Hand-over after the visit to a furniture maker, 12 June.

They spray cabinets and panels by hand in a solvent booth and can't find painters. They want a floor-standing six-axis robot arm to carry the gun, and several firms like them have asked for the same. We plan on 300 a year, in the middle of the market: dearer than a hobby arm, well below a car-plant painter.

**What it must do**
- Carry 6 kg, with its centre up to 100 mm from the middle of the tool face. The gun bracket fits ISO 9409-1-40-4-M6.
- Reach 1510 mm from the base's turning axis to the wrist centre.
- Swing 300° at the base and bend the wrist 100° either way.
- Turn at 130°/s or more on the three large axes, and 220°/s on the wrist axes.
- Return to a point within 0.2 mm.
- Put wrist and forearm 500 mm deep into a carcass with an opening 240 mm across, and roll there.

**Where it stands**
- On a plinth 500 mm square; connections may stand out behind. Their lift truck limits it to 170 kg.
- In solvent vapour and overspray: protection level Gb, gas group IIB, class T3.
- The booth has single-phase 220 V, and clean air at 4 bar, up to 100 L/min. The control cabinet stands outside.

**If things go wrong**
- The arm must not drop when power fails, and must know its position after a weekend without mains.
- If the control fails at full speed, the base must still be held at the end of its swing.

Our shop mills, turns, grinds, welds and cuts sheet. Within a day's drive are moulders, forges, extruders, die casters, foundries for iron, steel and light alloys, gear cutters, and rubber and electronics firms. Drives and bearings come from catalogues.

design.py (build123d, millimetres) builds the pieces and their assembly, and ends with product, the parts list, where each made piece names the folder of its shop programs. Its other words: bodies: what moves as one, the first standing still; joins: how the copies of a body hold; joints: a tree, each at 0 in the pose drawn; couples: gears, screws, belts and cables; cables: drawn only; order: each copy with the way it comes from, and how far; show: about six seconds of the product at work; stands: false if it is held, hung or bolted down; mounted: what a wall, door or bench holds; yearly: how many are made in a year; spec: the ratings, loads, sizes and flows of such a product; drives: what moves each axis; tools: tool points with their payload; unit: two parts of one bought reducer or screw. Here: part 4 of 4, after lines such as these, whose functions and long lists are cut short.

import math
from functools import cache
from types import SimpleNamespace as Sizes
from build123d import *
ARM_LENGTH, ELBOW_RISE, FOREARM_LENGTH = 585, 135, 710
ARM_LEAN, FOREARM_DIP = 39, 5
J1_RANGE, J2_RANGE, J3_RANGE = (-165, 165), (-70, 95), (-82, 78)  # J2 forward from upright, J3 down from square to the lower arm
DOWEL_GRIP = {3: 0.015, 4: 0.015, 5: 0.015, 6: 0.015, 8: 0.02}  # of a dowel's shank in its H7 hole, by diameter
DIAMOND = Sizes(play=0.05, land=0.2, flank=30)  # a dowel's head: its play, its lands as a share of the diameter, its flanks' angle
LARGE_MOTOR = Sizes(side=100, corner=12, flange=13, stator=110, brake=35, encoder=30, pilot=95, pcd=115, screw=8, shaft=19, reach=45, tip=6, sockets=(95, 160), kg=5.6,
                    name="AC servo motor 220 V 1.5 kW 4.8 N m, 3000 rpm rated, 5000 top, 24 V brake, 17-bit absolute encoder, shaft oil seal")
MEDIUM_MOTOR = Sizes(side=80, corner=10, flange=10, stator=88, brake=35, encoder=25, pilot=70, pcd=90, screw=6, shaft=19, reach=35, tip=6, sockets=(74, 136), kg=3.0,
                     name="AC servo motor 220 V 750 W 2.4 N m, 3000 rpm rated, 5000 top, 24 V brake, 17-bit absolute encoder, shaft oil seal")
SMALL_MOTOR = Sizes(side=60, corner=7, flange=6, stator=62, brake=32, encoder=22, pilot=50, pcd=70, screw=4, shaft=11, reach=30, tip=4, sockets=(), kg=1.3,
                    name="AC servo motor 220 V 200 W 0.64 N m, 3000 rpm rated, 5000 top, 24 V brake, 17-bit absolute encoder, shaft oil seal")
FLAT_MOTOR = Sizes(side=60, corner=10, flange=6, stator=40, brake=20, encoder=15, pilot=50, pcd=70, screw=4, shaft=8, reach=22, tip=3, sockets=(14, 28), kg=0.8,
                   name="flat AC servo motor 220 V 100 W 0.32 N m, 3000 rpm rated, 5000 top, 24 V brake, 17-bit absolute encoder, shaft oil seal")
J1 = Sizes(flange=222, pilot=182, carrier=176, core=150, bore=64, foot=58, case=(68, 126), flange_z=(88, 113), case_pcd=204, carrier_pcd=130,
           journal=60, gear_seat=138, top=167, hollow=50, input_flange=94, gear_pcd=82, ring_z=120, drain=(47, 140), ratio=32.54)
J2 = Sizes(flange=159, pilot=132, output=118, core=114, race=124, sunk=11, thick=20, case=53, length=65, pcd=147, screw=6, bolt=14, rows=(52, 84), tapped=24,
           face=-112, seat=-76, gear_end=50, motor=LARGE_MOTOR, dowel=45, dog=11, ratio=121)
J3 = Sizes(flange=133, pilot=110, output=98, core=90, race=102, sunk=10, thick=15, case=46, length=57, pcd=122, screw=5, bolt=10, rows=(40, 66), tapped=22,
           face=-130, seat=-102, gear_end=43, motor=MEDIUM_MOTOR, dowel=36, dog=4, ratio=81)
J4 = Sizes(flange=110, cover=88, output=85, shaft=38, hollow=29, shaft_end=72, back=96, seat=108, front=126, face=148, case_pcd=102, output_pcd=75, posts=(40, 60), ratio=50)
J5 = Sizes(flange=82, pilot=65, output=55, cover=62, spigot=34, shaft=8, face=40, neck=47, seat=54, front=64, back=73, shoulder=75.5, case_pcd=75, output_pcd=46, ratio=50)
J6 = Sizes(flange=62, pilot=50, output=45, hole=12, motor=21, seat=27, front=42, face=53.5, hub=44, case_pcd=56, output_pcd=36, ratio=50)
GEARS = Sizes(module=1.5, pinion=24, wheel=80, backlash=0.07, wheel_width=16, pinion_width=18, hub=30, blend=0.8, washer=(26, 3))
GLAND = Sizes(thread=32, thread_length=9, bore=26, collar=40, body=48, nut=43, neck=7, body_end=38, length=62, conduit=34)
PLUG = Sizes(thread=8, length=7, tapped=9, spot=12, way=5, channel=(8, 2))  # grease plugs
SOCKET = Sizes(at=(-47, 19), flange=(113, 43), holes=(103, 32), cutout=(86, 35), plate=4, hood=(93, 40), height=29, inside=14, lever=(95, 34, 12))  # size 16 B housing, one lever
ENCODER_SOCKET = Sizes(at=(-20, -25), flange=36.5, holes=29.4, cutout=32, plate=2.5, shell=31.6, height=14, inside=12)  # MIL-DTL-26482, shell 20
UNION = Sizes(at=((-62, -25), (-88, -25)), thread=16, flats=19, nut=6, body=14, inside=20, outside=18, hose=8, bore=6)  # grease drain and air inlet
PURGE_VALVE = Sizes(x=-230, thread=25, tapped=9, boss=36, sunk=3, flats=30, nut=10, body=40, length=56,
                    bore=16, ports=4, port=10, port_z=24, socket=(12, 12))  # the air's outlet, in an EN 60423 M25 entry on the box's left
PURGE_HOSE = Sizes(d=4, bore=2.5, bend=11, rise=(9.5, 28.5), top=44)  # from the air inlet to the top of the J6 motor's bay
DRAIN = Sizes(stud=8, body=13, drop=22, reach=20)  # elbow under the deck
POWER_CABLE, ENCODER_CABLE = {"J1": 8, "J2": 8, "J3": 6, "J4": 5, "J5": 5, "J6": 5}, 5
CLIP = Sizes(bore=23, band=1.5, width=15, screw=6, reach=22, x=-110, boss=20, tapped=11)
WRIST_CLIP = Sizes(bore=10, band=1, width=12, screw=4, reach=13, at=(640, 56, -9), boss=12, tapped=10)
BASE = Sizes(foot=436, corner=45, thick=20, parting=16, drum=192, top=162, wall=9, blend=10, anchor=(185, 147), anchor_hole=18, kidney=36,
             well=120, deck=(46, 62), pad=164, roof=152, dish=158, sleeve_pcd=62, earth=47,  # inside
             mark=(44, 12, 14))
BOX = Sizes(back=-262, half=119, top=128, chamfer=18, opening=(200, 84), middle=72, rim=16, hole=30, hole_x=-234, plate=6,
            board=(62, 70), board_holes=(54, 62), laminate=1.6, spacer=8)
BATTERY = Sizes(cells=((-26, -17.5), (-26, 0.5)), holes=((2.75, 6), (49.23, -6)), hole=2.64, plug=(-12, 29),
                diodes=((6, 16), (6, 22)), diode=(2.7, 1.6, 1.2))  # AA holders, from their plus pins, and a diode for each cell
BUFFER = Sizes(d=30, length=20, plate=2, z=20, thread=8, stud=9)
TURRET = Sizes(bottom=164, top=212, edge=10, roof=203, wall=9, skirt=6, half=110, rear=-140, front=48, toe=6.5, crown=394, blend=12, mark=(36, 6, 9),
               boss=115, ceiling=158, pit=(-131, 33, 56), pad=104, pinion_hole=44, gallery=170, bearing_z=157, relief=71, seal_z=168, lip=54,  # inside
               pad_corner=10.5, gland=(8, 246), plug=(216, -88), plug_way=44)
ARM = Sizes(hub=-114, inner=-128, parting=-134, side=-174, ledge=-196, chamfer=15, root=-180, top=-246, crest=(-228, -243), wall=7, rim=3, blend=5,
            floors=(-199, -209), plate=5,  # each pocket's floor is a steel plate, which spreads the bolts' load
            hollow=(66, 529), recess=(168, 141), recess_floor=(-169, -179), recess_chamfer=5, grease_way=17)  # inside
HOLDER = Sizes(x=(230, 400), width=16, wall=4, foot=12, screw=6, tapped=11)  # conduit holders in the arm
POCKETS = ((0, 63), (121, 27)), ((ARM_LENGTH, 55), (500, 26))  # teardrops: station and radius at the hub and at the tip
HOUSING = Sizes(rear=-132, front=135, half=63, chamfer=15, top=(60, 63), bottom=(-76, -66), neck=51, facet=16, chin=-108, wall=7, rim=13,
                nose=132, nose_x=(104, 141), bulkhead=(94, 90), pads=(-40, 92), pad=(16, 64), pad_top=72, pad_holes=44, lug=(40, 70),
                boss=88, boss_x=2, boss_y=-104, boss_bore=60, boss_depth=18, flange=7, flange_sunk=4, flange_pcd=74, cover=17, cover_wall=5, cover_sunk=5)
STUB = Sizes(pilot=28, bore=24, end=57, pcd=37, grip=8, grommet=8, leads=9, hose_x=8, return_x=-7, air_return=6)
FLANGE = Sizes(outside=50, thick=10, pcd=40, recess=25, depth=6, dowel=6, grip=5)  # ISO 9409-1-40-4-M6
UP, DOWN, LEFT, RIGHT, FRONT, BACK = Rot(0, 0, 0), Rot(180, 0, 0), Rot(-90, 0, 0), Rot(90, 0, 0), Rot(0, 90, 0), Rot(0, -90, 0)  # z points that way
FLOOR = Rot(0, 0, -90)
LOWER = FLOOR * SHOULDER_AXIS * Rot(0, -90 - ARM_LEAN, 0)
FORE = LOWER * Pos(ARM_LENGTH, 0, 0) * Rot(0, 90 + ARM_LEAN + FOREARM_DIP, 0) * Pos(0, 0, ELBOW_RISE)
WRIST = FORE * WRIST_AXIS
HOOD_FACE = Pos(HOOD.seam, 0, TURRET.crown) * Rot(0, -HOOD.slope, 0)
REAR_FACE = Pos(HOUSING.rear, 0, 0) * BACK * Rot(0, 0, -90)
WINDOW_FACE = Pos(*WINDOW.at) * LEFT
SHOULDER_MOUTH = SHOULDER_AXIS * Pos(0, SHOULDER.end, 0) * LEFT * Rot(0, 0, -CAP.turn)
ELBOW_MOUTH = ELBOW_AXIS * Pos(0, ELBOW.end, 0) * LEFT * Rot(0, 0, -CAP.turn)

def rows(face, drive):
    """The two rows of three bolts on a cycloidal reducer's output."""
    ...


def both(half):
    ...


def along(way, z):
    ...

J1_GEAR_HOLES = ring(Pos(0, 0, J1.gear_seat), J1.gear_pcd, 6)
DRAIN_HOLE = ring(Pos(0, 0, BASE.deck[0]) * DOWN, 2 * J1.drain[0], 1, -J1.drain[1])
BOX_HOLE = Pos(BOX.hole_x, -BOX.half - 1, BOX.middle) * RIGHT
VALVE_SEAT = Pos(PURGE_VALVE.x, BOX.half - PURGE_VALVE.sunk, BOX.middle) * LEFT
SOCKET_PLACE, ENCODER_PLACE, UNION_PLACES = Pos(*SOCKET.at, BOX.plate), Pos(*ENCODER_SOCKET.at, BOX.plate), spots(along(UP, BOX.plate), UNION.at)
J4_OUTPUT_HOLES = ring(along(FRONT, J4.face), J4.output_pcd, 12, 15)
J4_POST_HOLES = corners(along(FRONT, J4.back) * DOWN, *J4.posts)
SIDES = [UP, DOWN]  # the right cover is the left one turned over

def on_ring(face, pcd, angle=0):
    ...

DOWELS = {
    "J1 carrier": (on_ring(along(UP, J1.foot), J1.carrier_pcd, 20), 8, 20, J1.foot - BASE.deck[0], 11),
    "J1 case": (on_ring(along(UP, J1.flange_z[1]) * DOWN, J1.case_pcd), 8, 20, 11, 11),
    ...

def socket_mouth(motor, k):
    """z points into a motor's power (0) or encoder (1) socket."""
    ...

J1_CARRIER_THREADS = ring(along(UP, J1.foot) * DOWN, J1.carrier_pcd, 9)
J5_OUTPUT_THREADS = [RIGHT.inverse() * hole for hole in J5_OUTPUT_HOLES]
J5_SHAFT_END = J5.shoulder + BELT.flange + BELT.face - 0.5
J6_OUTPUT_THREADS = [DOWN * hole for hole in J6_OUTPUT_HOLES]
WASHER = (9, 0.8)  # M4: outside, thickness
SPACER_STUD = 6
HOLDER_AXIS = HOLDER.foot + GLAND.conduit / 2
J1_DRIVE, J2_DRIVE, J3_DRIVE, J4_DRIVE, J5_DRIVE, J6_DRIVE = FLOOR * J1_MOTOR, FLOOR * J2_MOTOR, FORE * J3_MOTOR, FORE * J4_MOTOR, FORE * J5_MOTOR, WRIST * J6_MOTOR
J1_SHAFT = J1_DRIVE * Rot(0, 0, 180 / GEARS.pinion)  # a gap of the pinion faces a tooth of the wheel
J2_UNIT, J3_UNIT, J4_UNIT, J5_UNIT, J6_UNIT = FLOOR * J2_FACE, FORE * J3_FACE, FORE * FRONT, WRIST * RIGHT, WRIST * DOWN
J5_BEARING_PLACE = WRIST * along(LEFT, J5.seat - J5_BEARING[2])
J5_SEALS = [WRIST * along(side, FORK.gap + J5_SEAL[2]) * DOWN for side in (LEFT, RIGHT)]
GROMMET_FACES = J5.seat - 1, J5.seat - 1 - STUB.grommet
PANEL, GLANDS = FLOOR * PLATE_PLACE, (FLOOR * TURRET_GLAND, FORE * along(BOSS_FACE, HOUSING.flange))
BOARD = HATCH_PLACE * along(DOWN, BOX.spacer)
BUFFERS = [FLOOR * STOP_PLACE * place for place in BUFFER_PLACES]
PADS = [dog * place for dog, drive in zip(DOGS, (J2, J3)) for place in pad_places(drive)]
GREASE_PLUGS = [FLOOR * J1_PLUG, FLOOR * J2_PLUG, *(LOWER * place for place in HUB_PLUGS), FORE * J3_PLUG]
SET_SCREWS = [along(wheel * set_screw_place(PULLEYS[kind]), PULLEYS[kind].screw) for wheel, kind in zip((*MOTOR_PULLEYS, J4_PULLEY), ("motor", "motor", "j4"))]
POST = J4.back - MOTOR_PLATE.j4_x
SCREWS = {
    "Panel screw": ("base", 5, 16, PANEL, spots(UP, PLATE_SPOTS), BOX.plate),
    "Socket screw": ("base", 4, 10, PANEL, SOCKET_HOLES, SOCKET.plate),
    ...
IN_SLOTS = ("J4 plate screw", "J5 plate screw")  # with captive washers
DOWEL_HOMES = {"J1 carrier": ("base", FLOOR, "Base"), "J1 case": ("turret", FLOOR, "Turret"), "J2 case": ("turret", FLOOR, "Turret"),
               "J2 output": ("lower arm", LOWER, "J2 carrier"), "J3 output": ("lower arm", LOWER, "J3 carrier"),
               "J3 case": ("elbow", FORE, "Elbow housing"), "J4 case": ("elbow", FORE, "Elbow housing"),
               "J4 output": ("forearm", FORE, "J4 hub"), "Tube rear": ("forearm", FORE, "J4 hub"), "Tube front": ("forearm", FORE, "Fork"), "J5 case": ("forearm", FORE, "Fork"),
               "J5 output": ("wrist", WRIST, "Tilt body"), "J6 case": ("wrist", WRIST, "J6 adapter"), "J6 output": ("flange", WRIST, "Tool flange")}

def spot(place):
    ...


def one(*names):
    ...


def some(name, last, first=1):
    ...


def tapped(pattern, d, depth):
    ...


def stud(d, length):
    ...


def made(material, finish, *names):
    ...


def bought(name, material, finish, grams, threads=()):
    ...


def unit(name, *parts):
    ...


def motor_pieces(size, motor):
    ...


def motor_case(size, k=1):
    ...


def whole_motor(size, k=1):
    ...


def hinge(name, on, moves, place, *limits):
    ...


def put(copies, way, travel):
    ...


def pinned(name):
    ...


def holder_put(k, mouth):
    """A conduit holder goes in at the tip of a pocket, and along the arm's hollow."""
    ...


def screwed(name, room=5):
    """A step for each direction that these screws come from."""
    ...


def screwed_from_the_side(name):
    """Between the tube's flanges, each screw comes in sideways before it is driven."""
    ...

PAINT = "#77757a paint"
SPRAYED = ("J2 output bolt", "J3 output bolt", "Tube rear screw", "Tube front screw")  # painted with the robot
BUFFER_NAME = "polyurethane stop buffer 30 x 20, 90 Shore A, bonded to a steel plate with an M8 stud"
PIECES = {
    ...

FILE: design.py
    **made("aluminium 5052-H32", PAINT, "Connector panel", "Battery hatch", "Belt cover"),
    **made("aluminium 5052-H32", "aluminium", "Pulley flange"),
    **made("case-hardening steel 16MnCr5", "steel", "J1 pinion", "J1 centre gear"),
    **made("steel C45", "blackened steel", "J1 sleeve", "J5 stub", "J6 adapter", "Tool flange", "Stop block"),
    **made("steel C45", PAINT, "J2 load plate", "J3 load plate"),
    **made("mild steel S235", "zinc steel", "Pinion washer", "J4 motor plate", "J5 motor plate", "Base cover", "J2 stop dog", "J3 stop dog"),
    **made("acetal (POM)", "white plastic", "J4 sleeve"),
    **made("rubber NBR", "dark grey rubber", "Panel gasket", "Hood gasket", "Shoulder gasket", "Elbow gasket", "Cover gasket", "Wrist gasket",
           "Base gasket", "Hatch gasket", "Belt gasket", "Bottom gasket"),
    **made("FR4", "green plastic", "Battery board"),
    **motor_pieces("Large", LARGE_MOTOR), **motor_pieces("Medium", MEDIUM_MOTOR), **motor_pieces("Small", SMALL_MOTOR), **motor_pieces("Flat", FLAT_MOTOR),
    **unit("hollow cycloidal reducer 32.54:1, 490 N m, with main bearings and seal", ("J1 case", 4900), ("J1 carrier", 7600, tapped(J1_CARRIER_THREADS, 10, 22)),
           ("J1 input shaft", 1000, tapped(J1_GEAR_HOLES, 5, 10)), ("J1 main bearing", 550)),
    **unit("two-stage cycloidal reducer 121:1, 412 N m, with main bearings and seal", ("J2 case", 1900), ("J2 input gear", 220), ("J2 main bearing", 230),
           ("J2 carrier", 4000, tapped(rows(along(UP, J2.length), J2), J2.bolt, J2.tapped))),
    **unit("two-stage cycloidal reducer 81:1, 245 N m, with main bearings and seal", ("J3 case", 1050), ("J3 input gear", 170), ("J3 main bearing", 190),
           ("J3 carrier", 2200, tapped(rows(along(UP, J3.length), J3), J3.bolt, J3.tapped))),
    **unit("hollow-shaft strain wave reducer 50:1, 39 N m, with crossed-roller bearing for 258 N m running and 1500 N m static",
           ("J4 case", 600, tapped([FRONT.inverse() * hole for hole in J4_POST_HOLES], 4, 8)),
           ("J4 flexspline", 450, tapped([FRONT.inverse() * hole for hole in J4_OUTPUT_HOLES], 4, 8)), ("J4 wave generator", 270), ("J4 crossed rollers", 120)),
    **unit("strain wave reducer with input shaft 50:1, 21 N m, with crossed-roller bearing", ("J5 case", 300), ("J5 flexspline", 210, tapped(J5_OUTPUT_THREADS, 3, 6.5)),
           ("J5 wave generator", 95, tapped([along(UP, J5_SHAFT_END)], 3, 9)), ("J5 crossed rollers", 45)),
    **unit("thin strain wave reducer 50:1, 11 N m, with crossed-roller bearing", ("J6 case", 160), ("J6 flexspline", 150, tapped(J6_OUTPUT_THREADS, 3, 6.5)),
           ("J6 wave generator", 70), ("J6 crossed rollers", 30)),
    **unit("ball bearing 6812-2RS 60 x 78 x 10", ("J1 bearing inner ring", 45), ("J1 bearing outer ring", 60)),
    **unit("ball bearing 6810-2RS 50 x 65 x 7", ("J5 bearing inner ring", 22), ("J5 bearing outer ring", 30)),
    "J5 snap ring": bought("snap ring SW 50 for a 50 mm shaft, 48.5 x 53.1 x 1.5", "spring steel", "blackened steel", 4.2),
    "J1 seal": bought("radial shaft seal 48 x 62 x 8", "rubber NBR", "black rubber", 15),
    "J4 seal": bought("radial shaft seal 95 x 110 x 8", "rubber NBR", "black rubber", 30),
    "J5 seal": bought("radial shaft seal 55 x 65 x 5", "rubber FKM", "black rubber", 8),
    "J6 seal": bought("radial shaft seal 45 x 55 x 5", "rubber FKM", "black rubber", 7),
    "J1 O-ring": {"bought": "ORING 177x3"}, "J2 O-ring": {"bought": "ORING 129x2"}, "J3 O-ring": {"bought": "ORING 107x2"}, "Sleeve O-ring": {"bought": "ORING 47x2"},
    "J4 belt": bought("timing belt 249-3M-6", "rubber CR", "black rubber", 4),
    "J5 belt": bought("timing belt 435-3M-6", "rubber CR", "black rubber", 7),
    "Stop buffer": bought(BUFFER_NAME, "TPU", "black plastic", 15),
    "Buffer stud": bought(BUFFER_NAME, "steel", "zinc steel", 15, stud(BUFFER.thread, BUFFER.stud)),
    "Stop pad": bought("polyurethane buffer pad 12 x 8 x 12, 95 Shore A", "TPU", "black plastic", 1.4),
    "Cable clip": bought("rubber-lined cable clip DIN 3016-1, 23 x 15", "steel", "zinc steel", 17),
    "Wrist clip": bought("rubber-lined cable clip DIN 3016-1, 10 x 12", "steel", "zinc steel", 5),
    "Wrist grommet": bought("split cable grommet for a 24 mm bore, holes of 4, 5, 5 and 6 mm", "rubber NBR", "black rubber", 4),
    "Conduit holder": bought("holder with lid for 34 mm corrugated conduit, M6 insert", "PA6", "black plastic", 20, tapped([DOWN], HOLDER.screw, HOLDER.tapped)),
    "Drain elbow": bought("push-in swivel elbow M8 for 8 mm hose", "brass", "nickel", 25, stud(PLUG.thread, DRAIN.stud)),
    "Drain union": bought("push-in bulkhead union M16 x 1.5 for 8 mm hose, with cap", "brass", "nickel", 45, stud(UNION.thread, BOX.plate)),
    "Air inlet": bought("push-in reducing bulkhead union M16 x 1.5 for 8 mm hose outside and 4 mm inside", "brass", "nickel", 40, stud(UNION.thread, BOX.plate)),
    "Purge valve": bought("Ex p purge relief valve M25 x 1.5, opens at 1 kPa, 150 L/min at 2 kPa, with spark arrester, sealing ring, "
                          "and intrinsically safe pressure and flow switches on an M12 socket", "aluminium", "aluminium", 160, stud(PURGE_VALVE.thread, PURGE_VALVE.tapped)),
    "Conduit gland": bought("conduit gland M32 x 1.5 for 34 mm corrugated conduit", "PA6", PAINT, 45, stud(GLAND.thread, GLAND.thread_length)),
    "Blanking plug": bought("blanking grommet for a 30 mm hole", "rubber NBR", "black rubber", 5),
    "Socket": bought("heavy-duty socket, size 16 B, one lever, keyed, 40 poles 500 V 16 A", "aluminium", "grey paint", 220),
    "Encoder socket": bought("round bayonet socket MIL-DTL-26482 20-41, keyed, 41 poles 5 A", "aluminium", "nickel", 45),
    "Earth lug": bought("ring cable lug M5, 2.5 mm2", "copper", "tin", 0.5),
    "Lock washer": bought("toothed lock washer DIN 6798 A 5.3", "spring steel", "zinc steel", 0.3),
    "Cell diode": bought("small-signal Schottky diode 30 V 0.2 A, SOD-123", "FR4", "black plastic", 0.01),
    "Grease plug": bought("socket screw plug M8 x 7", "steel", "blackened steel", 2, stud(PLUG.thread, PLUG.length)),
    "Board spacer": bought("hexagon spacer M3 x 8, male and female", "brass", "brass", 2, stud(3, SPACER_STUD) + tapped([along(UP, BOX.spacer)], 3, BOX.spacer - 2)),
    "J4 post": bought("hexagon spacer M4 x 40, male and female", "steel", "zinc steel", 10, stud(4, SPACER_STUD) + tapped([along(UP, POST)], 4, 10)),
    "Set screw": {"bought": "ISO4026 M4x6"},
    **{f"{name} dowel": {"bought": f"diamond dowel pin {d} x {length}, shank {d + DOWEL_GRIP[d]:g}, head {d - DIAMOND.play:g}, hardened and ground", "material": "steel", "finish": "steel"}
       for name, (_, d, length, *_) in DOWELS.items()},
    **{name: {"bought": f"ISO4762 M{d}x{length}", "finish": PAINT if name in SPRAYED else "blackened steel"} for name, (_, d, length, *_) in SCREWS.items()},
    **{name: bought("socket screw M4 x 12 with captive washer, DIN 6900", "steel", "blackened steel", 2.3, stud(4, SCREWS[name][2] - WASHER[1])) for name in IN_SLOTS},
}

BODIES = {
    "base": one("Base"),
    "turret": one("Turret", "Hood", "Hood gasket", "Shoulder cap", "Shoulder gasket", "Conduit gland", "J1 case", "J1 O-ring", "J1 seal", "J1 bearing outer ring", "J2 case", "J2 O-ring", "J2 stop dog")
    + some("J1 main bearing", 2) + some("J2 main bearing", 2) + some("Grease plug", 2) + some("Stop pad", 2) + motor_case("Large") + motor_case("Large", 2),
    "J1 input": one("J1 input shaft", "J1 centre gear", "J1 bearing inner ring"),
    "J1 rotor": one("Large rotor", "J1 pinion", "Pinion washer"),
    "J2 rotor": ["Large rotor-2", "J2 input gear-1"],
    "lower arm": one("Lower arm", "J2 carrier", "J3 carrier", "J2 load plate", "J3 load plate") + some("Grease plug", 4, 3) + some("Conduit holder", 2),
    "elbow": one("Elbow housing", "Elbow cap", "Elbow gasket", "Elbow cover", "Cover gasket", "Conduit flange", "J3 case", "J3 O-ring", "J4 case", "J4 crossed rollers", "J4 seal", "J4 motor plate", "J4 belt")
    + one("J3 stop dog", "Belt cover", "Belt gasket") + ["Conduit gland-2", "Grease plug-5"] + some("Stop pad", 4, 3) + some("J3 main bearing", 2) + some("J4 post", 4)
    + motor_case("Medium") + motor_case("Small"),
    "J3 rotor": one("Medium rotor", "J3 input gear"),
    "J4 input": one("J4 wave generator", "J4 pulley") + ["Set screw-3"],
    "J4 rotor": one("Small rotor", "Motor pulley", "Set screw"),
    "forearm": one("J4 flexspline", "J4 hub", "J4 sleeve", "Forearm tube", "Fork", "J5 case", "J5 crossed rollers", "J5 motor plate", "J5 belt", "J5 bearing outer ring", "Wrist clip")
    + some("Wrist cover", 2) + some("Wrist gasket", 2) + some("J5 seal", 2) + motor_case("Small", 2),
    "J5 input": one("J5 wave generator", "J5 pulley", "Pulley flange"),
    "J5 rotor": ["Small rotor-2", "Motor pulley-2", "Set screw-2"],
    "wrist": one("Tilt body", "J5 flexspline", "J5 stub", "J5 bearing inner ring", "J5 snap ring", "Wrist grommet", "J6 adapter", "J6 case", "J6 crossed rollers", "Bottom plate", "Bottom gasket", "J6 seal")
    + motor_case("Flat"),
    "J6 rotor": one("Flat rotor", "J6 wave generator"),
    "flange": one("J6 flexspline", "Tool flange"),
}
for screw, (link, _, _, _, pattern, _) in SCREWS.items():
    BODIES[link] += some(screw, len(pattern))
for pin, (link, *_) in DOWEL_HOMES.items():
    BODIES[link] += one(f"{pin} dowel")

# The base stands on a raised stand that is open in the middle. The cables are pulled, the belts tensioned and the reducers greased
# before the covers go on; the J4 belt is led onto its pulleys, and plucked, through the window beside it
ORDER = [
    {"put": ["Base-1"]}, put("Stop block-1", FLOOR, 70), *screwed("Stop block screw"),
    *(put([f"Buffer stud-{k}", f"Stop buffer-{k}"], place, 15) for k, place in enumerate(BUFFERS, 1)), pinned("J1 carrier"),
    # The input shaft stands on the anvil while its bearing is pressed on by the inner ring; the bearing covers the gear's screws, so they go in first
    {"group": "J1 input", "steps": [
        {"put": ["J1 input shaft-1"]}, put("J1 centre gear-1", FLOOR, 40), *screwed("J1 gear screw"), put(one("J1 bearing inner ring", "J1 bearing outer ring"), FLOOR, 20)]},
    {"group": "J1 reducer", "steps": [{"put": one("J1 case", "J1 carrier") + some("J1 main bearing", 2)}, put("J1 O-ring-1", FLOOR, 60), put("@J1 input", FLOOR, 60)]},
    {"group": "turret", "steps": [{"put": ["Turret-1"]}, put("J1 seal-1", DOWN, 80), pinned("J1 case"), put("@J1 reducer", DOWN, 80), *screwed("J1 case screw")]},
    put("@turret", FLOOR, 130), *screwed("J1 carrier screw"),
    {"group": "J1 sleeve", "steps": [{"put": ["J1 sleeve-1"]}, put("Sleeve O-ring-1", FLOOR, 130)]}, put("@J1 sleeve", DOWN, 200), *screwed("J1 sleeve screw"),
    put("Earth lug-1", DOWN, 50), put("Lock washer-1", DOWN, 50), *screwed("Earth screw"), put("Cable clip-1", DOWN, 50), *screwed("Clip screw"), put("Drain elbow-1", DOWN, 60),
    {"group": "J1 motor", "steps": [whole_motor("Large"), put("J1 pinion-1", J1_SHAFT, 50), put("Pinion washer-1", J1_SHAFT, 10), *screwed("J1 pinion screw")]},
    put("@J1 motor", FLOOR, 350), *screwed("J1 motor screw"),
    {"group": "J2 reducer", "steps": [{"put": one("J2 case", "J2 carrier") + some("J2 main bearing", 2)}, pinned("J2 output"), put("J2 O-ring-1", J2_UNIT * DOWN, 15)]},
    {"group": "J2 stop", "steps": [{"put": ["J2 stop dog-1"]}, put("Stop pad-1", PADS[0], 10), put("Stop pad-2", PADS[1], 10)]},
    pinned("J2 case"), put("@J2 reducer", J2_UNIT, 100), *screwed("J2 case screw"), put("@J2 stop", J2_UNIT, 50), *screwed("J2 dog screw"),
    {"group": "J2 motor", "steps": [whole_motor("Large", 2), put("J2 input gear-1", J2_DRIVE, 50), *screwed("J2 input screw")]},
    put("@J2 motor", J2_DRIVE * DOWN, 320), *screwed("J2 motor screw"), put("Conduit gland-1", GLANDS[0], 90),
    {"group": "lower arm", "steps": [{"put": ["Lower arm-1"]}, holder_put(0, POCKETS[0][1][0]), holder_put(1, POCKETS[1][1][0] - 4), *screwed("Holder screw")]},
    put("@lower arm", J2_UNIT, 100), put("J2 load plate-1", J2_UNIT, 60), *screwed("J2 output bolt"),
    {"group": "J3 stop", "steps": [{"put": ["J3 stop dog-1"]}, put("Stop pad-3", PADS[2], 10), put("Stop pad-4", PADS[3], 10)]},
    {"group": "J3 reducer", "steps": [{"put": one("J3 case", "J3 carrier") + some("J3 main bearing", 2)}, put("J3 O-ring-1", J3_UNIT * DOWN, 15)]},
    {"group": "J3 motor", "steps": [whole_motor("Medium"), put("J3 input gear-1", J3_DRIVE, 40), *screwed("J3 input screw")]},
    {"group": "J4 reducer", "steps": [
        {"put": one("J4 case", "J4 flexspline", "J4 wave generator", "J4 crossed rollers")}, put("J4 pulley-1", J4_UNIT * DOWN, 30), put("Set screw-3", SET_SCREWS[2], 40),
        put(some("J4 post", 4), J4_UNIT * DOWN, 35)]},
    {"group": "J4 motor", "steps": [whole_motor("Small"), put("J4 motor plate-1", J4_DRIVE, 35), *screwed("J4 motor screw"), put("Motor pulley-1", J4_DRIVE, 25), put("Set screw-1", SET_SCREWS[0], 40)]},
    {"group": "J4 hub", "steps": [{"put": ["J4 hub-1"]}, pinned("J4 output")]},
    {"group": "elbow", "steps": [
        {"put": ["Elbow housing-1"]}, pinned("J3 case"), put("@J3 reducer", J3_UNIT, 20), *screwed("J3 case screw"), put("@J3 stop", J3_UNIT, 50), *screwed("J3 dog screw"),
        pinned("J3 output"), put("@J3 motor", J3_DRIVE * DOWN, 300), *screwed("J3 motor screw"),
        pinned("J4 case"), put("@J4 reducer", J4_UNIT, 100), *screwed("J4 case screw"), put("J4 belt-1", J4_DRIVE * DOWN, 230), put("@J4 motor", J4_DRIVE * DOWN, 230), *screwed("J4 plate screw"),
        put("J4 seal-1", J4_UNIT, 25), put("@J4 hub", J4_UNIT, 25), *screwed("J4 hub screw"), put("J4 sleeve-1", J4_UNIT, 115), *screwed("J4 sleeve screw"),
        put("Conduit flange-1", GLANDS[1], 90), *screwed("Conduit flange screw"), put("Conduit gland-2", GLANDS[1], 90)]},
    put("@elbow", J3_UNIT * DOWN, 90), put("J3 load plate-1", J3_UNIT, 60), *screwed("J3 output bolt"),
    {"group": "J6 drive", "steps": [
        whole_motor("Flat"), put("J6 adapter-1", J6_UNIT, 30), *screwed("J6 motor screw"), pinned("J6 case"),
        put(one("J6 case", "J6 flexspline", "J6 wave generator", "J6 crossed rollers"), J6_UNIT, 25), *screwed("J6 case screw"), *screwed("J6 cam screw")]},
    {"group": "bottom plate", "steps": [{"put": ["Bottom plate-1"]}, put("J6 seal-1", J6_UNIT * DOWN, 10), put("Bottom gasket-1", J6_UNIT * DOWN, 10)]},
    {"group": "tool flange", "steps": [{"put": ["Tool flange-1"]}, pinned("J6 output")]},
    {"group": "J5 stub", "steps": [{"put": ["J5 stub-1"]}, put(one("J5 bearing inner ring", "J5 bearing outer ring"), J5_BEARING_PLACE, 15), put("J5 snap ring-1", J5_BEARING_PLACE, 10)]},
    {"group": "J5 motor", "steps": [whole_motor("Small", 2), put("J5 motor plate-1", J5_DRIVE, 35), *screwed("J5 motor screw"), put("Motor pulley-2", J5_DRIVE, 25), put("Set screw-2", SET_SCREWS[1], 40)]},
    {"group": "wrist", "steps": [
        {"put": ["Fork-1"]}, *(put(f"J5 seal-{k}", place * DOWN, 50) for k, place in enumerate(J5_SEALS, 1)), pinned("J5 case"), put("Tilt body-1", J4_UNIT, 120),
        pinned("J5 output"), put(one("J5 case", "J5 flexspline", "J5 wave generator", "J5 crossed rollers"), J5_UNIT, 60), *screwed("J5 case screw"), *screwed("J5 output screw", 120),
        put("@J6 drive", J6_UNIT, 120), *screwed("J6 adapter screw"), put("@bottom plate", J6_UNIT, 20), *screwed("Bottom plate screw"),
        put("@tool flange", J6_UNIT, 10), *screwed("Tool flange screw"),
        put("@J5 stub", J5_BEARING_PLACE, 60), *screwed("J5 stub screw"), put("Wrist grommet-1", J5_BEARING_PLACE, 50), put("Wrist clip-1", J5_BEARING_PLACE, 40), *screwed("Wrist clip screw"),
        put("J5 pulley-1", J5_UNIT, 15), put("@J5 motor", J5_DRIVE, 170), put("J5 belt-1", J5_UNIT, 15), *screwed("J5 plate screw"),
        put("Pulley flange-1", J5_UNIT, 10), *screwed("J5 pulley screw"),
        pinned("Tube front"), put("Forearm tube-1", J4_UNIT * DOWN, 10), *screwed_from_the_side("Tube front screw")]},
    pinned("Tube rear"), put("@wrist", J4_UNIT, 20), *screwed_from_the_side("Tube rear screw"),
    {"group": "panel", "steps": [
        {"put": ["Connector panel-1"]}, put("Socket-1", PANEL, 30), *screwed("Socket screw"), put("Encoder socket-1", PANEL, 30), *screwed("Encoder socket screw"),
        put("Drain union-1", PANEL, 30), put("Air inlet-1", PANEL, 30)]},
    put("Panel gasket-1", PANEL, 10), put("@panel", PANEL, 40), *screwed("Panel screw"), put("Blanking plug-1", FLOOR * BOX_HOLE, 20), put("Purge valve-1", FLOOR * VALVE_SEAT, 110),
    {"group": "battery board", "steps": [{"put": ["Battery board-1"]}, put(some("Cell diode", 2), PANEL * DOWN, 10)]},
    {"group": "hatch", "steps": [{"put": ["Battery hatch-1"]}, put(some("Board spacer", 4), PANEL * DOWN, 25), put("@battery board", PANEL * DOWN, 20), *screwed("Board screw")]},
    put("Hatch gasket-1", PANEL, 10), put("@hatch", PANEL, 40), *screwed("Hatch screw"),
    put("Base gasket-1", DOWN, 15), put("Base cover-1", DOWN, 15), *screwed("Base cover screw"),
    *(put(f"Grease plug-{k}", place, 250) for k, place in enumerate(GREASE_PLUGS, 1)),
    put("Hood gasket-1", FLOOR * HOOD_FACE, 90), put("Hood-1", FLOOR * HOOD_FACE, 90), *screwed("Hood screw"),
    put("Shoulder gasket-1", FLOOR * SHOULDER_MOUTH, 20), put("Shoulder cap-1", FLOOR * SHOULDER_MOUTH, 20), *screwed("Shoulder cap screw"),
    put("Elbow gasket-1", FORE * ELBOW_MOUTH, 20), put("Elbow cap-1", FORE * ELBOW_MOUTH, 20), *screwed("Elbow cap screw"),
    put("Cover gasket-1", FORE * REAR_FACE, 10), put("Elbow cover-1", FORE * REAR_FACE, 10), *screwed("Elbow cover screw"),
    put("Belt gasket-1", FORE * WINDOW_FACE, 10), put("Belt cover-1", FORE * WINDOW_FACE, 10), *screwed("Belt cover screw"),
    *(put(f"{name}-{k}", FORE * side * LEFT, 30) for k, side in enumerate(SIDES, 1) for name in ("Wrist gasket", "Wrist cover")), *screwed("Wrist cover screw"),
]

# ---------------------------------------------------------------- cables
FRAMES = {"base": FLOOR, "turret": FLOOR, "lower arm": LOWER, "elbow": FORE, "forearm": FORE, "wrist": WRIST}


def way(link, *stations):
    """Each station is a point and a direction in the frame of the link that holds it."""
    frame = FRAMES[link]
    return [(link, (frame * Pos(x, y, z)).position, (Location((0, 0, 0), frame.orientation) * Pos(*direction)).position.normalized()) for x, y, z, *direction in stations]


def strand(bundle, radius, angle):
    """One cable of a bundle: it keeps its place beside the middle through every bend."""
    last = bundle[0][2]
    aside, stations = last.cross(Vector(0, 0, 1)).normalized().rotate(Axis((0, 0, 0), last), angle) * radius, []
    for link, point, direction in bundle:
        if last.cross(direction).length > 0.001:
            aside = aside.rotate(Axis((0, 0, 0), last.cross(direction)), last.get_angle(direction))
        stations.append((link, point + aside, direction))
        last = direction
    return stations


def end(link, mouth):
    return [(link, mouth.position, Plane(mouth).z_dir)]


def plugged(link, drive, motor, k):
    """The end of a cable in a motor's power (0) or encoder (1) socket."""
    return end(link, drive * socket_mouth(motor, k))


def from_socket(across):
    return end("base", PANEL * SOCKET_PLACE * Pos(across, 0, -BOX.plate - SOCKET.inside) * DOWN)


def from_encoder_socket(radius, angle):
    return end("base", PANEL * on_ring(along(ENCODER_PLACE, -ENCODER_SOCKET.inside), 2 * radius, angle) * DOWN)


def cable(d, finish, stations):
    return {"d": d, "finish": finish, "through": [[link, [round(v, 2) for v in point], [round(v, 4) for v in direction]] for link, point, direction in stations]}


# A whole turn lies in the box, so that the panel comes out 200 mm with its cables on
SERVICE_LOOP = way("base", *((-186 + 38 * math.sin(a), 38 * math.cos(a) - 38, 86 - 7.3 * a, math.cos(a), -math.sin(a), -0.19) for a in map(math.radians, range(0, 361, 45))))
# From the clip the bundle runs free for half a metre, up the sleeve and over an arch in the turret: J1 twists it by 330 degrees a metre at most
TRUNK = (SERVICE_LOOP + way("base", (CLIP.x, 0, BASE.deck[0] - CLIP.band - CLIP.bore / 2, 1, 0, 0), (-38, 0, 23, 1, 0, 0), (0, 0, 61, 0, 0, 1))
         + way("turret", (0, 0, 285, 0, 0, 1)))
ARCH = way("turret", (3, -33, 318, 0, -1, 0), (7, -66, 283, 0, 0, -1), (TURRET.gland[0], -103, TURRET.gland[1], 0, -1, 0))
IN_HOLDERS = way("lower arm", *((x + edge, ARM.inner - ARM.wall - HOLDER_AXIS, 0, 1, 0, 0) for x, edge in zip(HOLDER.x, both(HOLDER.width / 2))))
LOWER_LOOP = (way("turret", (TURRET.gland[0], -174, TURRET.gland[1], 0, -1, 0), (94, -290, 339, 1, -0.6, 0.65))
              + way("lower arm", (65, -306, 11, 0.8, 0.55, -1), (137, -205, -2, 0.85, 1, 0.2)) + IN_HOLDERS[:1])
UPPER_LOOP = (IN_HOLDERS + way("lower arm", (500, -232, 0, 0.35, -1, -0.08), (552, -400, -33, 0.3, -1, -0.2), (632, -512, -83, 0.85, 0, -0.5))
              + way("elbow", (8, -385, 37, 0, 1, 0), (HOUSING.boss_x, -173, 0, 0, 1, 0)))
CONDUIT = ARCH + LOWER_LOOP + UPPER_LOOP[1:] + way("elbow", (HOUSING.boss_x, -85, 0, 0, 1, 0))
FOREARM = way("elbow", (48, 0, 0, 1, 0, 0)) + way("forearm", (200, 0, 0, 1, 0, 0), (465, 0, 0, 1, 0, 0))
CHEEK = way("forearm", (511, 32, -12, 0.45, 1, -0.3), (556, 62, -25, 1, 0, 0),
            (WRIST_CLIP.at[0], WRIST_CLIP.at[1] + WRIST_CLIP.band + WRIST_CLIP.bore / 2, WRIST_CLIP.at[2] - WRIST_CLIP.reach, 1, 0, 0))
# Between the clip in the cheek and the grommet in the stub, the J6 cables make a loose turn about J5. It draws in from R 34 to R 23 over
# the joint's range, so the cables bend and do not twist, and their plugs turn with the grommet
COIL = way("forearm", *((FOREARM_LENGTH + x, *rest) for x, *rest in (
    (0, 63, -33, 1, 0.03, 0), (34, 65, 0, 0, 0.05, 1), (0, 68, 34, -1, 0.07, 0), (-34, 72, 0, 0, 0.1, -1), (2, 73, -38, 1, 0.1, 0.15),
    (34, 82, -8, -0.15, 0.3, 0.8), (24, 85, 7, -1, -0.25, 0.6), (9, 77, 9, -1.05, -0.85, -0.45))))
# Where J6's power cable, its encoder cable and the purge hose lie in the wrist clip: radius and angle
WRIST_PACKED = (2.6, 150), (2.6, 0), (3.1, 255)


def to_j6(k):
    grommet = way("wrist", *((0, y, both(STUB.leads / 2)[k], 0, -1, 0) for y in GROMMET_FACES))
    return strand(FOREARM, 5, 90 + 180 * k) + strand(CHEEK + COIL, *WRIST_PACKED[k]) + grommet + plugged("wrist", J6_DRIVE, FLAT_MOTOR, k)


TO_MOTORS = {
    ("J1", 0): way("turret", (-14, -30, 350, -0.4, -0.9, 0.15), (-52, -90, 315, -0.6, -0.1, -0.8)) + plugged("turret", J1_DRIVE, LARGE_MOTOR, 0),
    ("J1", 1): way("turret", (-20, -40, 338, -0.3, -0.9, 0.15), (-52, -80, 342, -1, 0, 0)) + plugged("turret", J1_DRIVE, LARGE_MOTOR, 1),
    ("J2", 0): way("turret", (62, 19, 358, 1, 0.05, 0.35)) + plugged("turret", J2_DRIVE, LARGE_MOTOR, 0),
    ("J2", 1): way("turret", (62, 66, 360, 0.9, 0.5, 0.35)) + plugged("turret", J2_DRIVE, LARGE_MOTOR, 1),
    ("J3", 0): way("elbow", (-45, -36, 0, -1, 0.2, -0.2), (-92, -28, -85, 0, 0, -1)) + plugged("elbow", J3_DRIVE, MEDIUM_MOTOR, 0),
    ("J3", 1): way("elbow", (-40, 5, 8, -0.8, 0.6, 0), (-92, 30, -85, 0, 0, -1)) + plugged("elbow", J3_DRIVE, MEDIUM_MOTOR, 1),
    ("J4", 0): way("elbow", (-36, -8, -4, -1, 0.5, -0.1)) + plugged("elbow", J4_DRIVE, SMALL_MOTOR, 0),
    ("J4", 1): way("elbow", (-36, -20, -10, -1, 0.5, -0.1)) + plugged("elbow", J4_DRIVE, SMALL_MOTOR, 1),
    ("J5", 0): strand(FOREARM, 5, 0) + way("forearm", (514, 36, 2, 0.25, 1, 0)) + plugged("forearm", J5_DRIVE, SMALL_MOTOR, 0),
    ("J5", 1): strand(FOREARM, 5, 180) + way("forearm", (514, 38, 9, 0.25, 1, 0)) + plugged("forearm", J5_DRIVE, SMALL_MOTOR, 1),
    ("J6", 0): to_j6(0),
    ("J6", 1): to_j6(1),
}
# Where each joint's power and encoder cable lie in the packed bundle, 23 across: radius and angle
PACKED = {"J1": ((2.5, 180), (9, 272)), "J2": ((7.5, 82), (9, 128)), "J3": ((8.5, 235), (9, 35)), "J4": ((4, 18), (9, 1)), "J5": ((9, 198), (9, 161)), "J6": ((9, 328), (5, 300))}
HOSE_PACKED = 9.5, 300  # the purge hose fills the gap at the bundle's rim


def motor_cables():
    cables = []
    for (joint, k), last_stretch in TO_MOTORS.items():
        number = int(joint[1])
        start = from_encoder_socket(9, 60 * number) if k else from_socket(12 * (3.5 - number))
        stations = start + strand(TRUNK + CONDUIT if number > 2 else TRUNK, *PACKED[joint][k]) + last_stretch
        cables.append(cable(ENCODER_CABLE if k else POWER_CABLE[joint], "grey rubber" if k else "orange rubber", stations))
    return cables


def purge_hose():
    """Antistatic polyurethane, 4 x 2.5, 10 bar. It runs with the J6 cables, and its open end lies beside the J6 encoder."""
    inlet = end("base", PANEL * along(UNION_PLACES[1], -UNION.inside) * DOWN) + way("base", (-212, 74, 82, 0.2, -0.6, 1), (-209, 28, 105, 0.1, -1, 0))
    stub = way("wrist", *((STUB.hose_x, y, 0, 0, -1, 0) for y in (*GROMMET_FACES, PURGE_HOSE.rise[1] + PURGE_HOSE.bend)))
    bay = way("wrist", *((*PURGE_HOSE.rise, z, 0, 0, 1) for z in (PURGE_HOSE.bend, PURGE_HOSE.top)))
    return cable(PURGE_HOSE.d, "blue plastic", inlet + strand(TRUNK + CONDUIT, *HOSE_PACKED) + FOREARM + strand(CHEEK + COIL, *WRIST_PACKED[2]) + stub + bay)


# The cabinet, left out, holds the six servo drives, the 24 V supply, the purge controller and the two-channel stop relay. A stop takes off the
# drives' torque and the brakes' supply, so that all six brakes close. Each drive trips on its motor's overload.
#   220 V single phase, 40 A (8.8 kVA, for 5 kW at the shafts), from the cabinet's contactor: drives 1 to 6, whose phases come in on Socket-1
#   24 V, 3 A, from the cabinet's supply: the brakes, each switched by its drive, on Socket-1
#   5 V, 1.2 A, from the drives: the encoders and their RS-485 pairs, on Encoder socket-1
#   3.6 V less up to 0.3 V in each cell's diode, 0.3 mA, from the battery board: the encoders' turn counters, joined in at Encoder socket-1
#   8.2 V, 8 mA each, intrinsically safe, from the purge controller: the pressure and flow switches, on the socket of Purge valve-1
#   earth, 2.5 mm2, from Socket-1: the lug in the base, and a core in every power cable
#   J1, J2: drives 1 and 2, 7 A, 21 A peak, on two 16 A poles a phase; brake 0.6 A; power cable 4 x 1.5 + 2 x 0.5 mm2
#   J3: drive 3, 4 A, 12 A peak; brake 0.4 A; power cable 4 x 0.75 + 2 x 0.25 mm2
#   J4, J5: drives 4 and 5, 1.6 A, 4.8 A peak; brake 0.3 A; power cable 4 x 0.34 + 2 x 0.25 mm2
#   J6: drive 6, 1.1 A, 3.3 A peak; brake 0.25 A; the same cable
#   each encoder: its own drive's input, by a shielded cable of 3 x 2 x 0.14 mm2 (supply, data, battery)
# All are robot cables for 360 degrees of twist a metre.
# The motors are not Ex types, so the body is a purged and pressurised enclosure (IEC 60079-2, pxb), and the cabinet stands outside the booth.
# The purge hose takes clean air at 4 bar from Air inlet-1 to the far end, in the tilt body. The air comes back past the motors, through the
# grommet, fork, J4 sleeve, elbow, conduit, turret, J1 sleeve and base, and leaves by Purge valve-1. The purge controller holds the 220, 24 and
# 5 V rails off until 40 L/min have left there for 10 minutes. Under 0.25 kPa at the valve it cuts them, the brakes close, and the purge begins anew.
CABLES = [
    *motor_cables(),
    purge_hose(),
    # One length of conduit runs from gland to gland, locked in the arm's two holders, with slack for each joint's whole range.
    # Its lower loop is sprayed with the robot
    cable(GLAND.conduit, PAINT, LOWER_LOOP),
    cable(GLAND.conduit, "#2b2824 plastic", UPPER_LOOP),
    cable(4, "#9acd32 rubber", from_socket(-39) + way("base", (-200, 100, 104, 1, 0.3, 0.1), (-135, 92, 62, 0.4, -0.4, -0.8), (-90, 66, 35, 1, -0.5, -0.1), (-35, BASE.earth, 32, 1, 0, 0), (-5, BASE.earth, 43, 1, 0, 0.3))),
    cable(3, "red rubber", from_encoder_socket(0, 0) + way("base", (-238, 8, 62, 0.2, -0.6, 0.8), (-215, -25, 106, 0.5, -0.9, 0.2), (-192, -66, 106, 0, -1, -0.1), (-214, -86, 102, -1, 0.2, -0.1))
          + end("base", BOARD * Pos(*BATTERY.plug, BOX.laminate) * DOWN)),
    cable(UNION.hose, "white plastic", end("base", FLOOR * along(DRAIN_HOLE[0], DRAIN.drop) * along(FRONT, DRAIN.reach))
          + way("base", (-130, 80, 22, -1, 0.15, 0.05), (-190, 82, 38, -1, -0.2, 0.25)) + end("base", PANEL * along(UNION_PLACES[0], -UNION.inside))),  # J1's drain hose
]

product = {
    "name": "Six-axis spray robot, 1510 mm, 6 kg",
    "yearly": 300,
    "pieces": PIECES,
    "bodies": BODIES,
    # The motors' flanges, the reducers' outputs, the grease plugs and the conduit flange are bedded in liquid sealant
    "joins": [["J1 seal-1", "Turret-1", "press"], ["J4 seal-1", "Elbow housing-1", "press"], ["Blanking plug-1", "Base-1", "press"],
              ["J5 seal-1", "Fork-1", "press"], ["J5 seal-2", "Fork-1", "press"], ["J6 seal-1", "Bottom plate-1", "press"], ["Wrist grommet-1", "J5 stub-1", "press"],
              ["J1 bearing inner ring-1", "J1 input shaft-1", "press"], ["J5 bearing inner ring-1", "J5 stub-1", "press"], ["J5 snap ring-1", "J5 stub-1", "snap"],
              *([f"Stop buffer-{k}", f"Buffer stud-{k}", "glue"] for k in (1, 2)),
              *([f"Cell diode-{k}", "Battery board-1", "glue"] for k in (1, 2)),  # soldered
              *([f"Stop pad-{k}", "J2 stop dog-1" if k < 3 else "J3 stop dog-1", "glue"] for k in range(1, 5)),
              *([f"{name} dowel-1", f"{home}-1", "press"] for name, (_, _, home) in DOWEL_HOMES.items())],
    "joints": [
        hinge("J1", "base", "turret", along(FLOOR, J1.flange_z[1]), *J1_RANGE),
        hinge("J2", "turret", "lower arm", J2_UNIT * DOWN, *(limit + ARM_LEAN for limit in J2_RANGE)),
        hinge("J3", "lower arm", "elbow", J3_UNIT * DOWN, *(limit - ARM_LEAN - FOREARM_DIP for limit in J3_RANGE)),
        hinge("J4", "elbow", "forearm", along(J4_UNIT, J4.front), -180, 180),
        hinge("J5", "forearm", "wrist", WRIST * LEFT, -115 - 90, 115 - 90),
        hinge("J6", "wrist", "flange", along(J6_UNIT, J6.front), -360, 360),
        hinge("J1 input", "turret", "J1 input", along(FLOOR, J1.gear_seat)),
        hinge("J1 rotor", "turret", "J1 rotor", J1_DRIVE * DOWN),
        hinge("J2 rotor", "turret", "J2 rotor", J2_DRIVE * DOWN),
        hinge("J3 rotor", "elbow", "J3 rotor", J3_DRIVE * DOWN),
        hinge("J4 input", "elbow", "J4 input", along(J4_UNIT, J4.back)),
        hinge("J4 rotor", "elbow", "J4 rotor", J4_DRIVE),
        hinge("J5 input", "forearm", "J5 input", along(J5_UNIT, J5.back) * DOWN),
        hinge("J5 rotor", "forearm", "J5 rotor", J5_DRIVE * DOWN),
        hinge("J6 rotor", "wrist", "J6 rotor", J6_DRIVE)],
    "couples": [
        {"follows": "J1 input", "drive": "J1", "ratio": -J1.ratio, "between": one("J1 input shaft", "J1 carrier"), "unit": True},
        {"follows": "J1 rotor", "drive": "J1 input", "ratio": -GEARS.wheel / GEARS.pinion, "between": one("J1 pinion", "J1 centre gear")},
        {"follows": "J2 rotor", "drive": "J2", "ratio": J2.ratio, "between": one("J2 input gear", "J2 carrier"), "unit": True},
        {"follows": "J3 rotor", "drive": "J3", "ratio": -J3.ratio, "between": one("J3 input gear", "J3 carrier"), "unit": True},
        {"follows": "J4 input", "drive": "J4", "ratio": -J4.ratio, "between": one("J4 wave generator", "J4 flexspline"), "unit": True},
        {"follows": "J4 rotor", "drive": "J4 input", "between": one("Motor pulley", "J4 pulley"), "belt": "J4 belt-1"},
        {"follows": "J5 input", "drive": "J5", "ratio": -J5.ratio, "between": one("J5 wave generator", "J5 flexspline"), "unit": True},
        {"follows": "J5 rotor", "drive": "J5 input", "between": ["Motor pulley-2", "J5 pulley-1"], "belt": "J5 belt-1"},
        {"follows": "J6 rotor", "drive": "J6", "ratio": -J6.ratio, "between": one("J6 wave generator", "J6 flexspline"), "unit": True}],
    # The lesser of what the motor gives through its gearing (80% cycloidal, 70% strain wave) and what the reducer bears.
    # Stretched out, loaded and speeding up, J1 asks about 500, J2 650 and J3 230 N m.
    "drives": [{"joint": joint, "by": [f"{size} stator-{k}", f"{size} rotor-{k}"], "rated": rated, "peak": peak, "speed": speed, "brake": True}
               for joint, size, k, rated, peak, speed in (("J1", "Large", 1, 410, 1220, 163), ("J2", "Large", 2, 412, 1029, 148), ("J3", "Medium", 1, 155, 460, 223),
                                                          ("J4", "Small", 1, 32, 96, 250), ("J5", "Small", 2, 21, 44, 270), ("J6", "Flat", 1, 11, 23, 337))],
    "tools": [{"on": "Tool flange-1", "at": spot(along(J6_UNIT, J6.face + FLANGE.thick)), "payload_kg": 6}],
    "cables": CABLES,
    "order": ORDER,
    "show": [{"move": {"J1": -45, "J2": 45, "J3": -50, "J4": 50, "J5": -70, "J6": 185}, "seconds": 1.3},
             {"move": {"J1": 45, "J4": -50, "J6": -185}, "seconds": 1.7},
             {"move": {"J2": 70, "J3": -35, "J5": -125}, "seconds": 0.7},
             {"move": {"J1": -45, "J4": 50, "J6": 185}, "seconds": 1.7},
             {"move": {"J1": 0, "J2": 0, "J3": 0, "J4": 0, "J5": 0, "J6": 0}, "seconds": 1.3}],
    "stands": False,
    "mounted": ["Base-1"],
    "spec": {"grams": 150000, "volts": 220, "mates": [["Tool flange-1", "PCD 40"]],
             "ex": "designed to Ex pxb IIB T3 Gb, with the cabinet's purge controller; not yet type-tested",
             # the pressure is the body's, as the valve limits it; only the inlet and the hose bear the supply's
             "flows": [{"of": "air", "bar": 0.02, "in": spot(PANEL * along(UNION_PLACES[1], UNION.nut)), "out": spot(FLOOR * along(VALVE_SEAT, PURGE_VALVE.port_z)), "bore": PURGE_HOSE.bore}]},
}
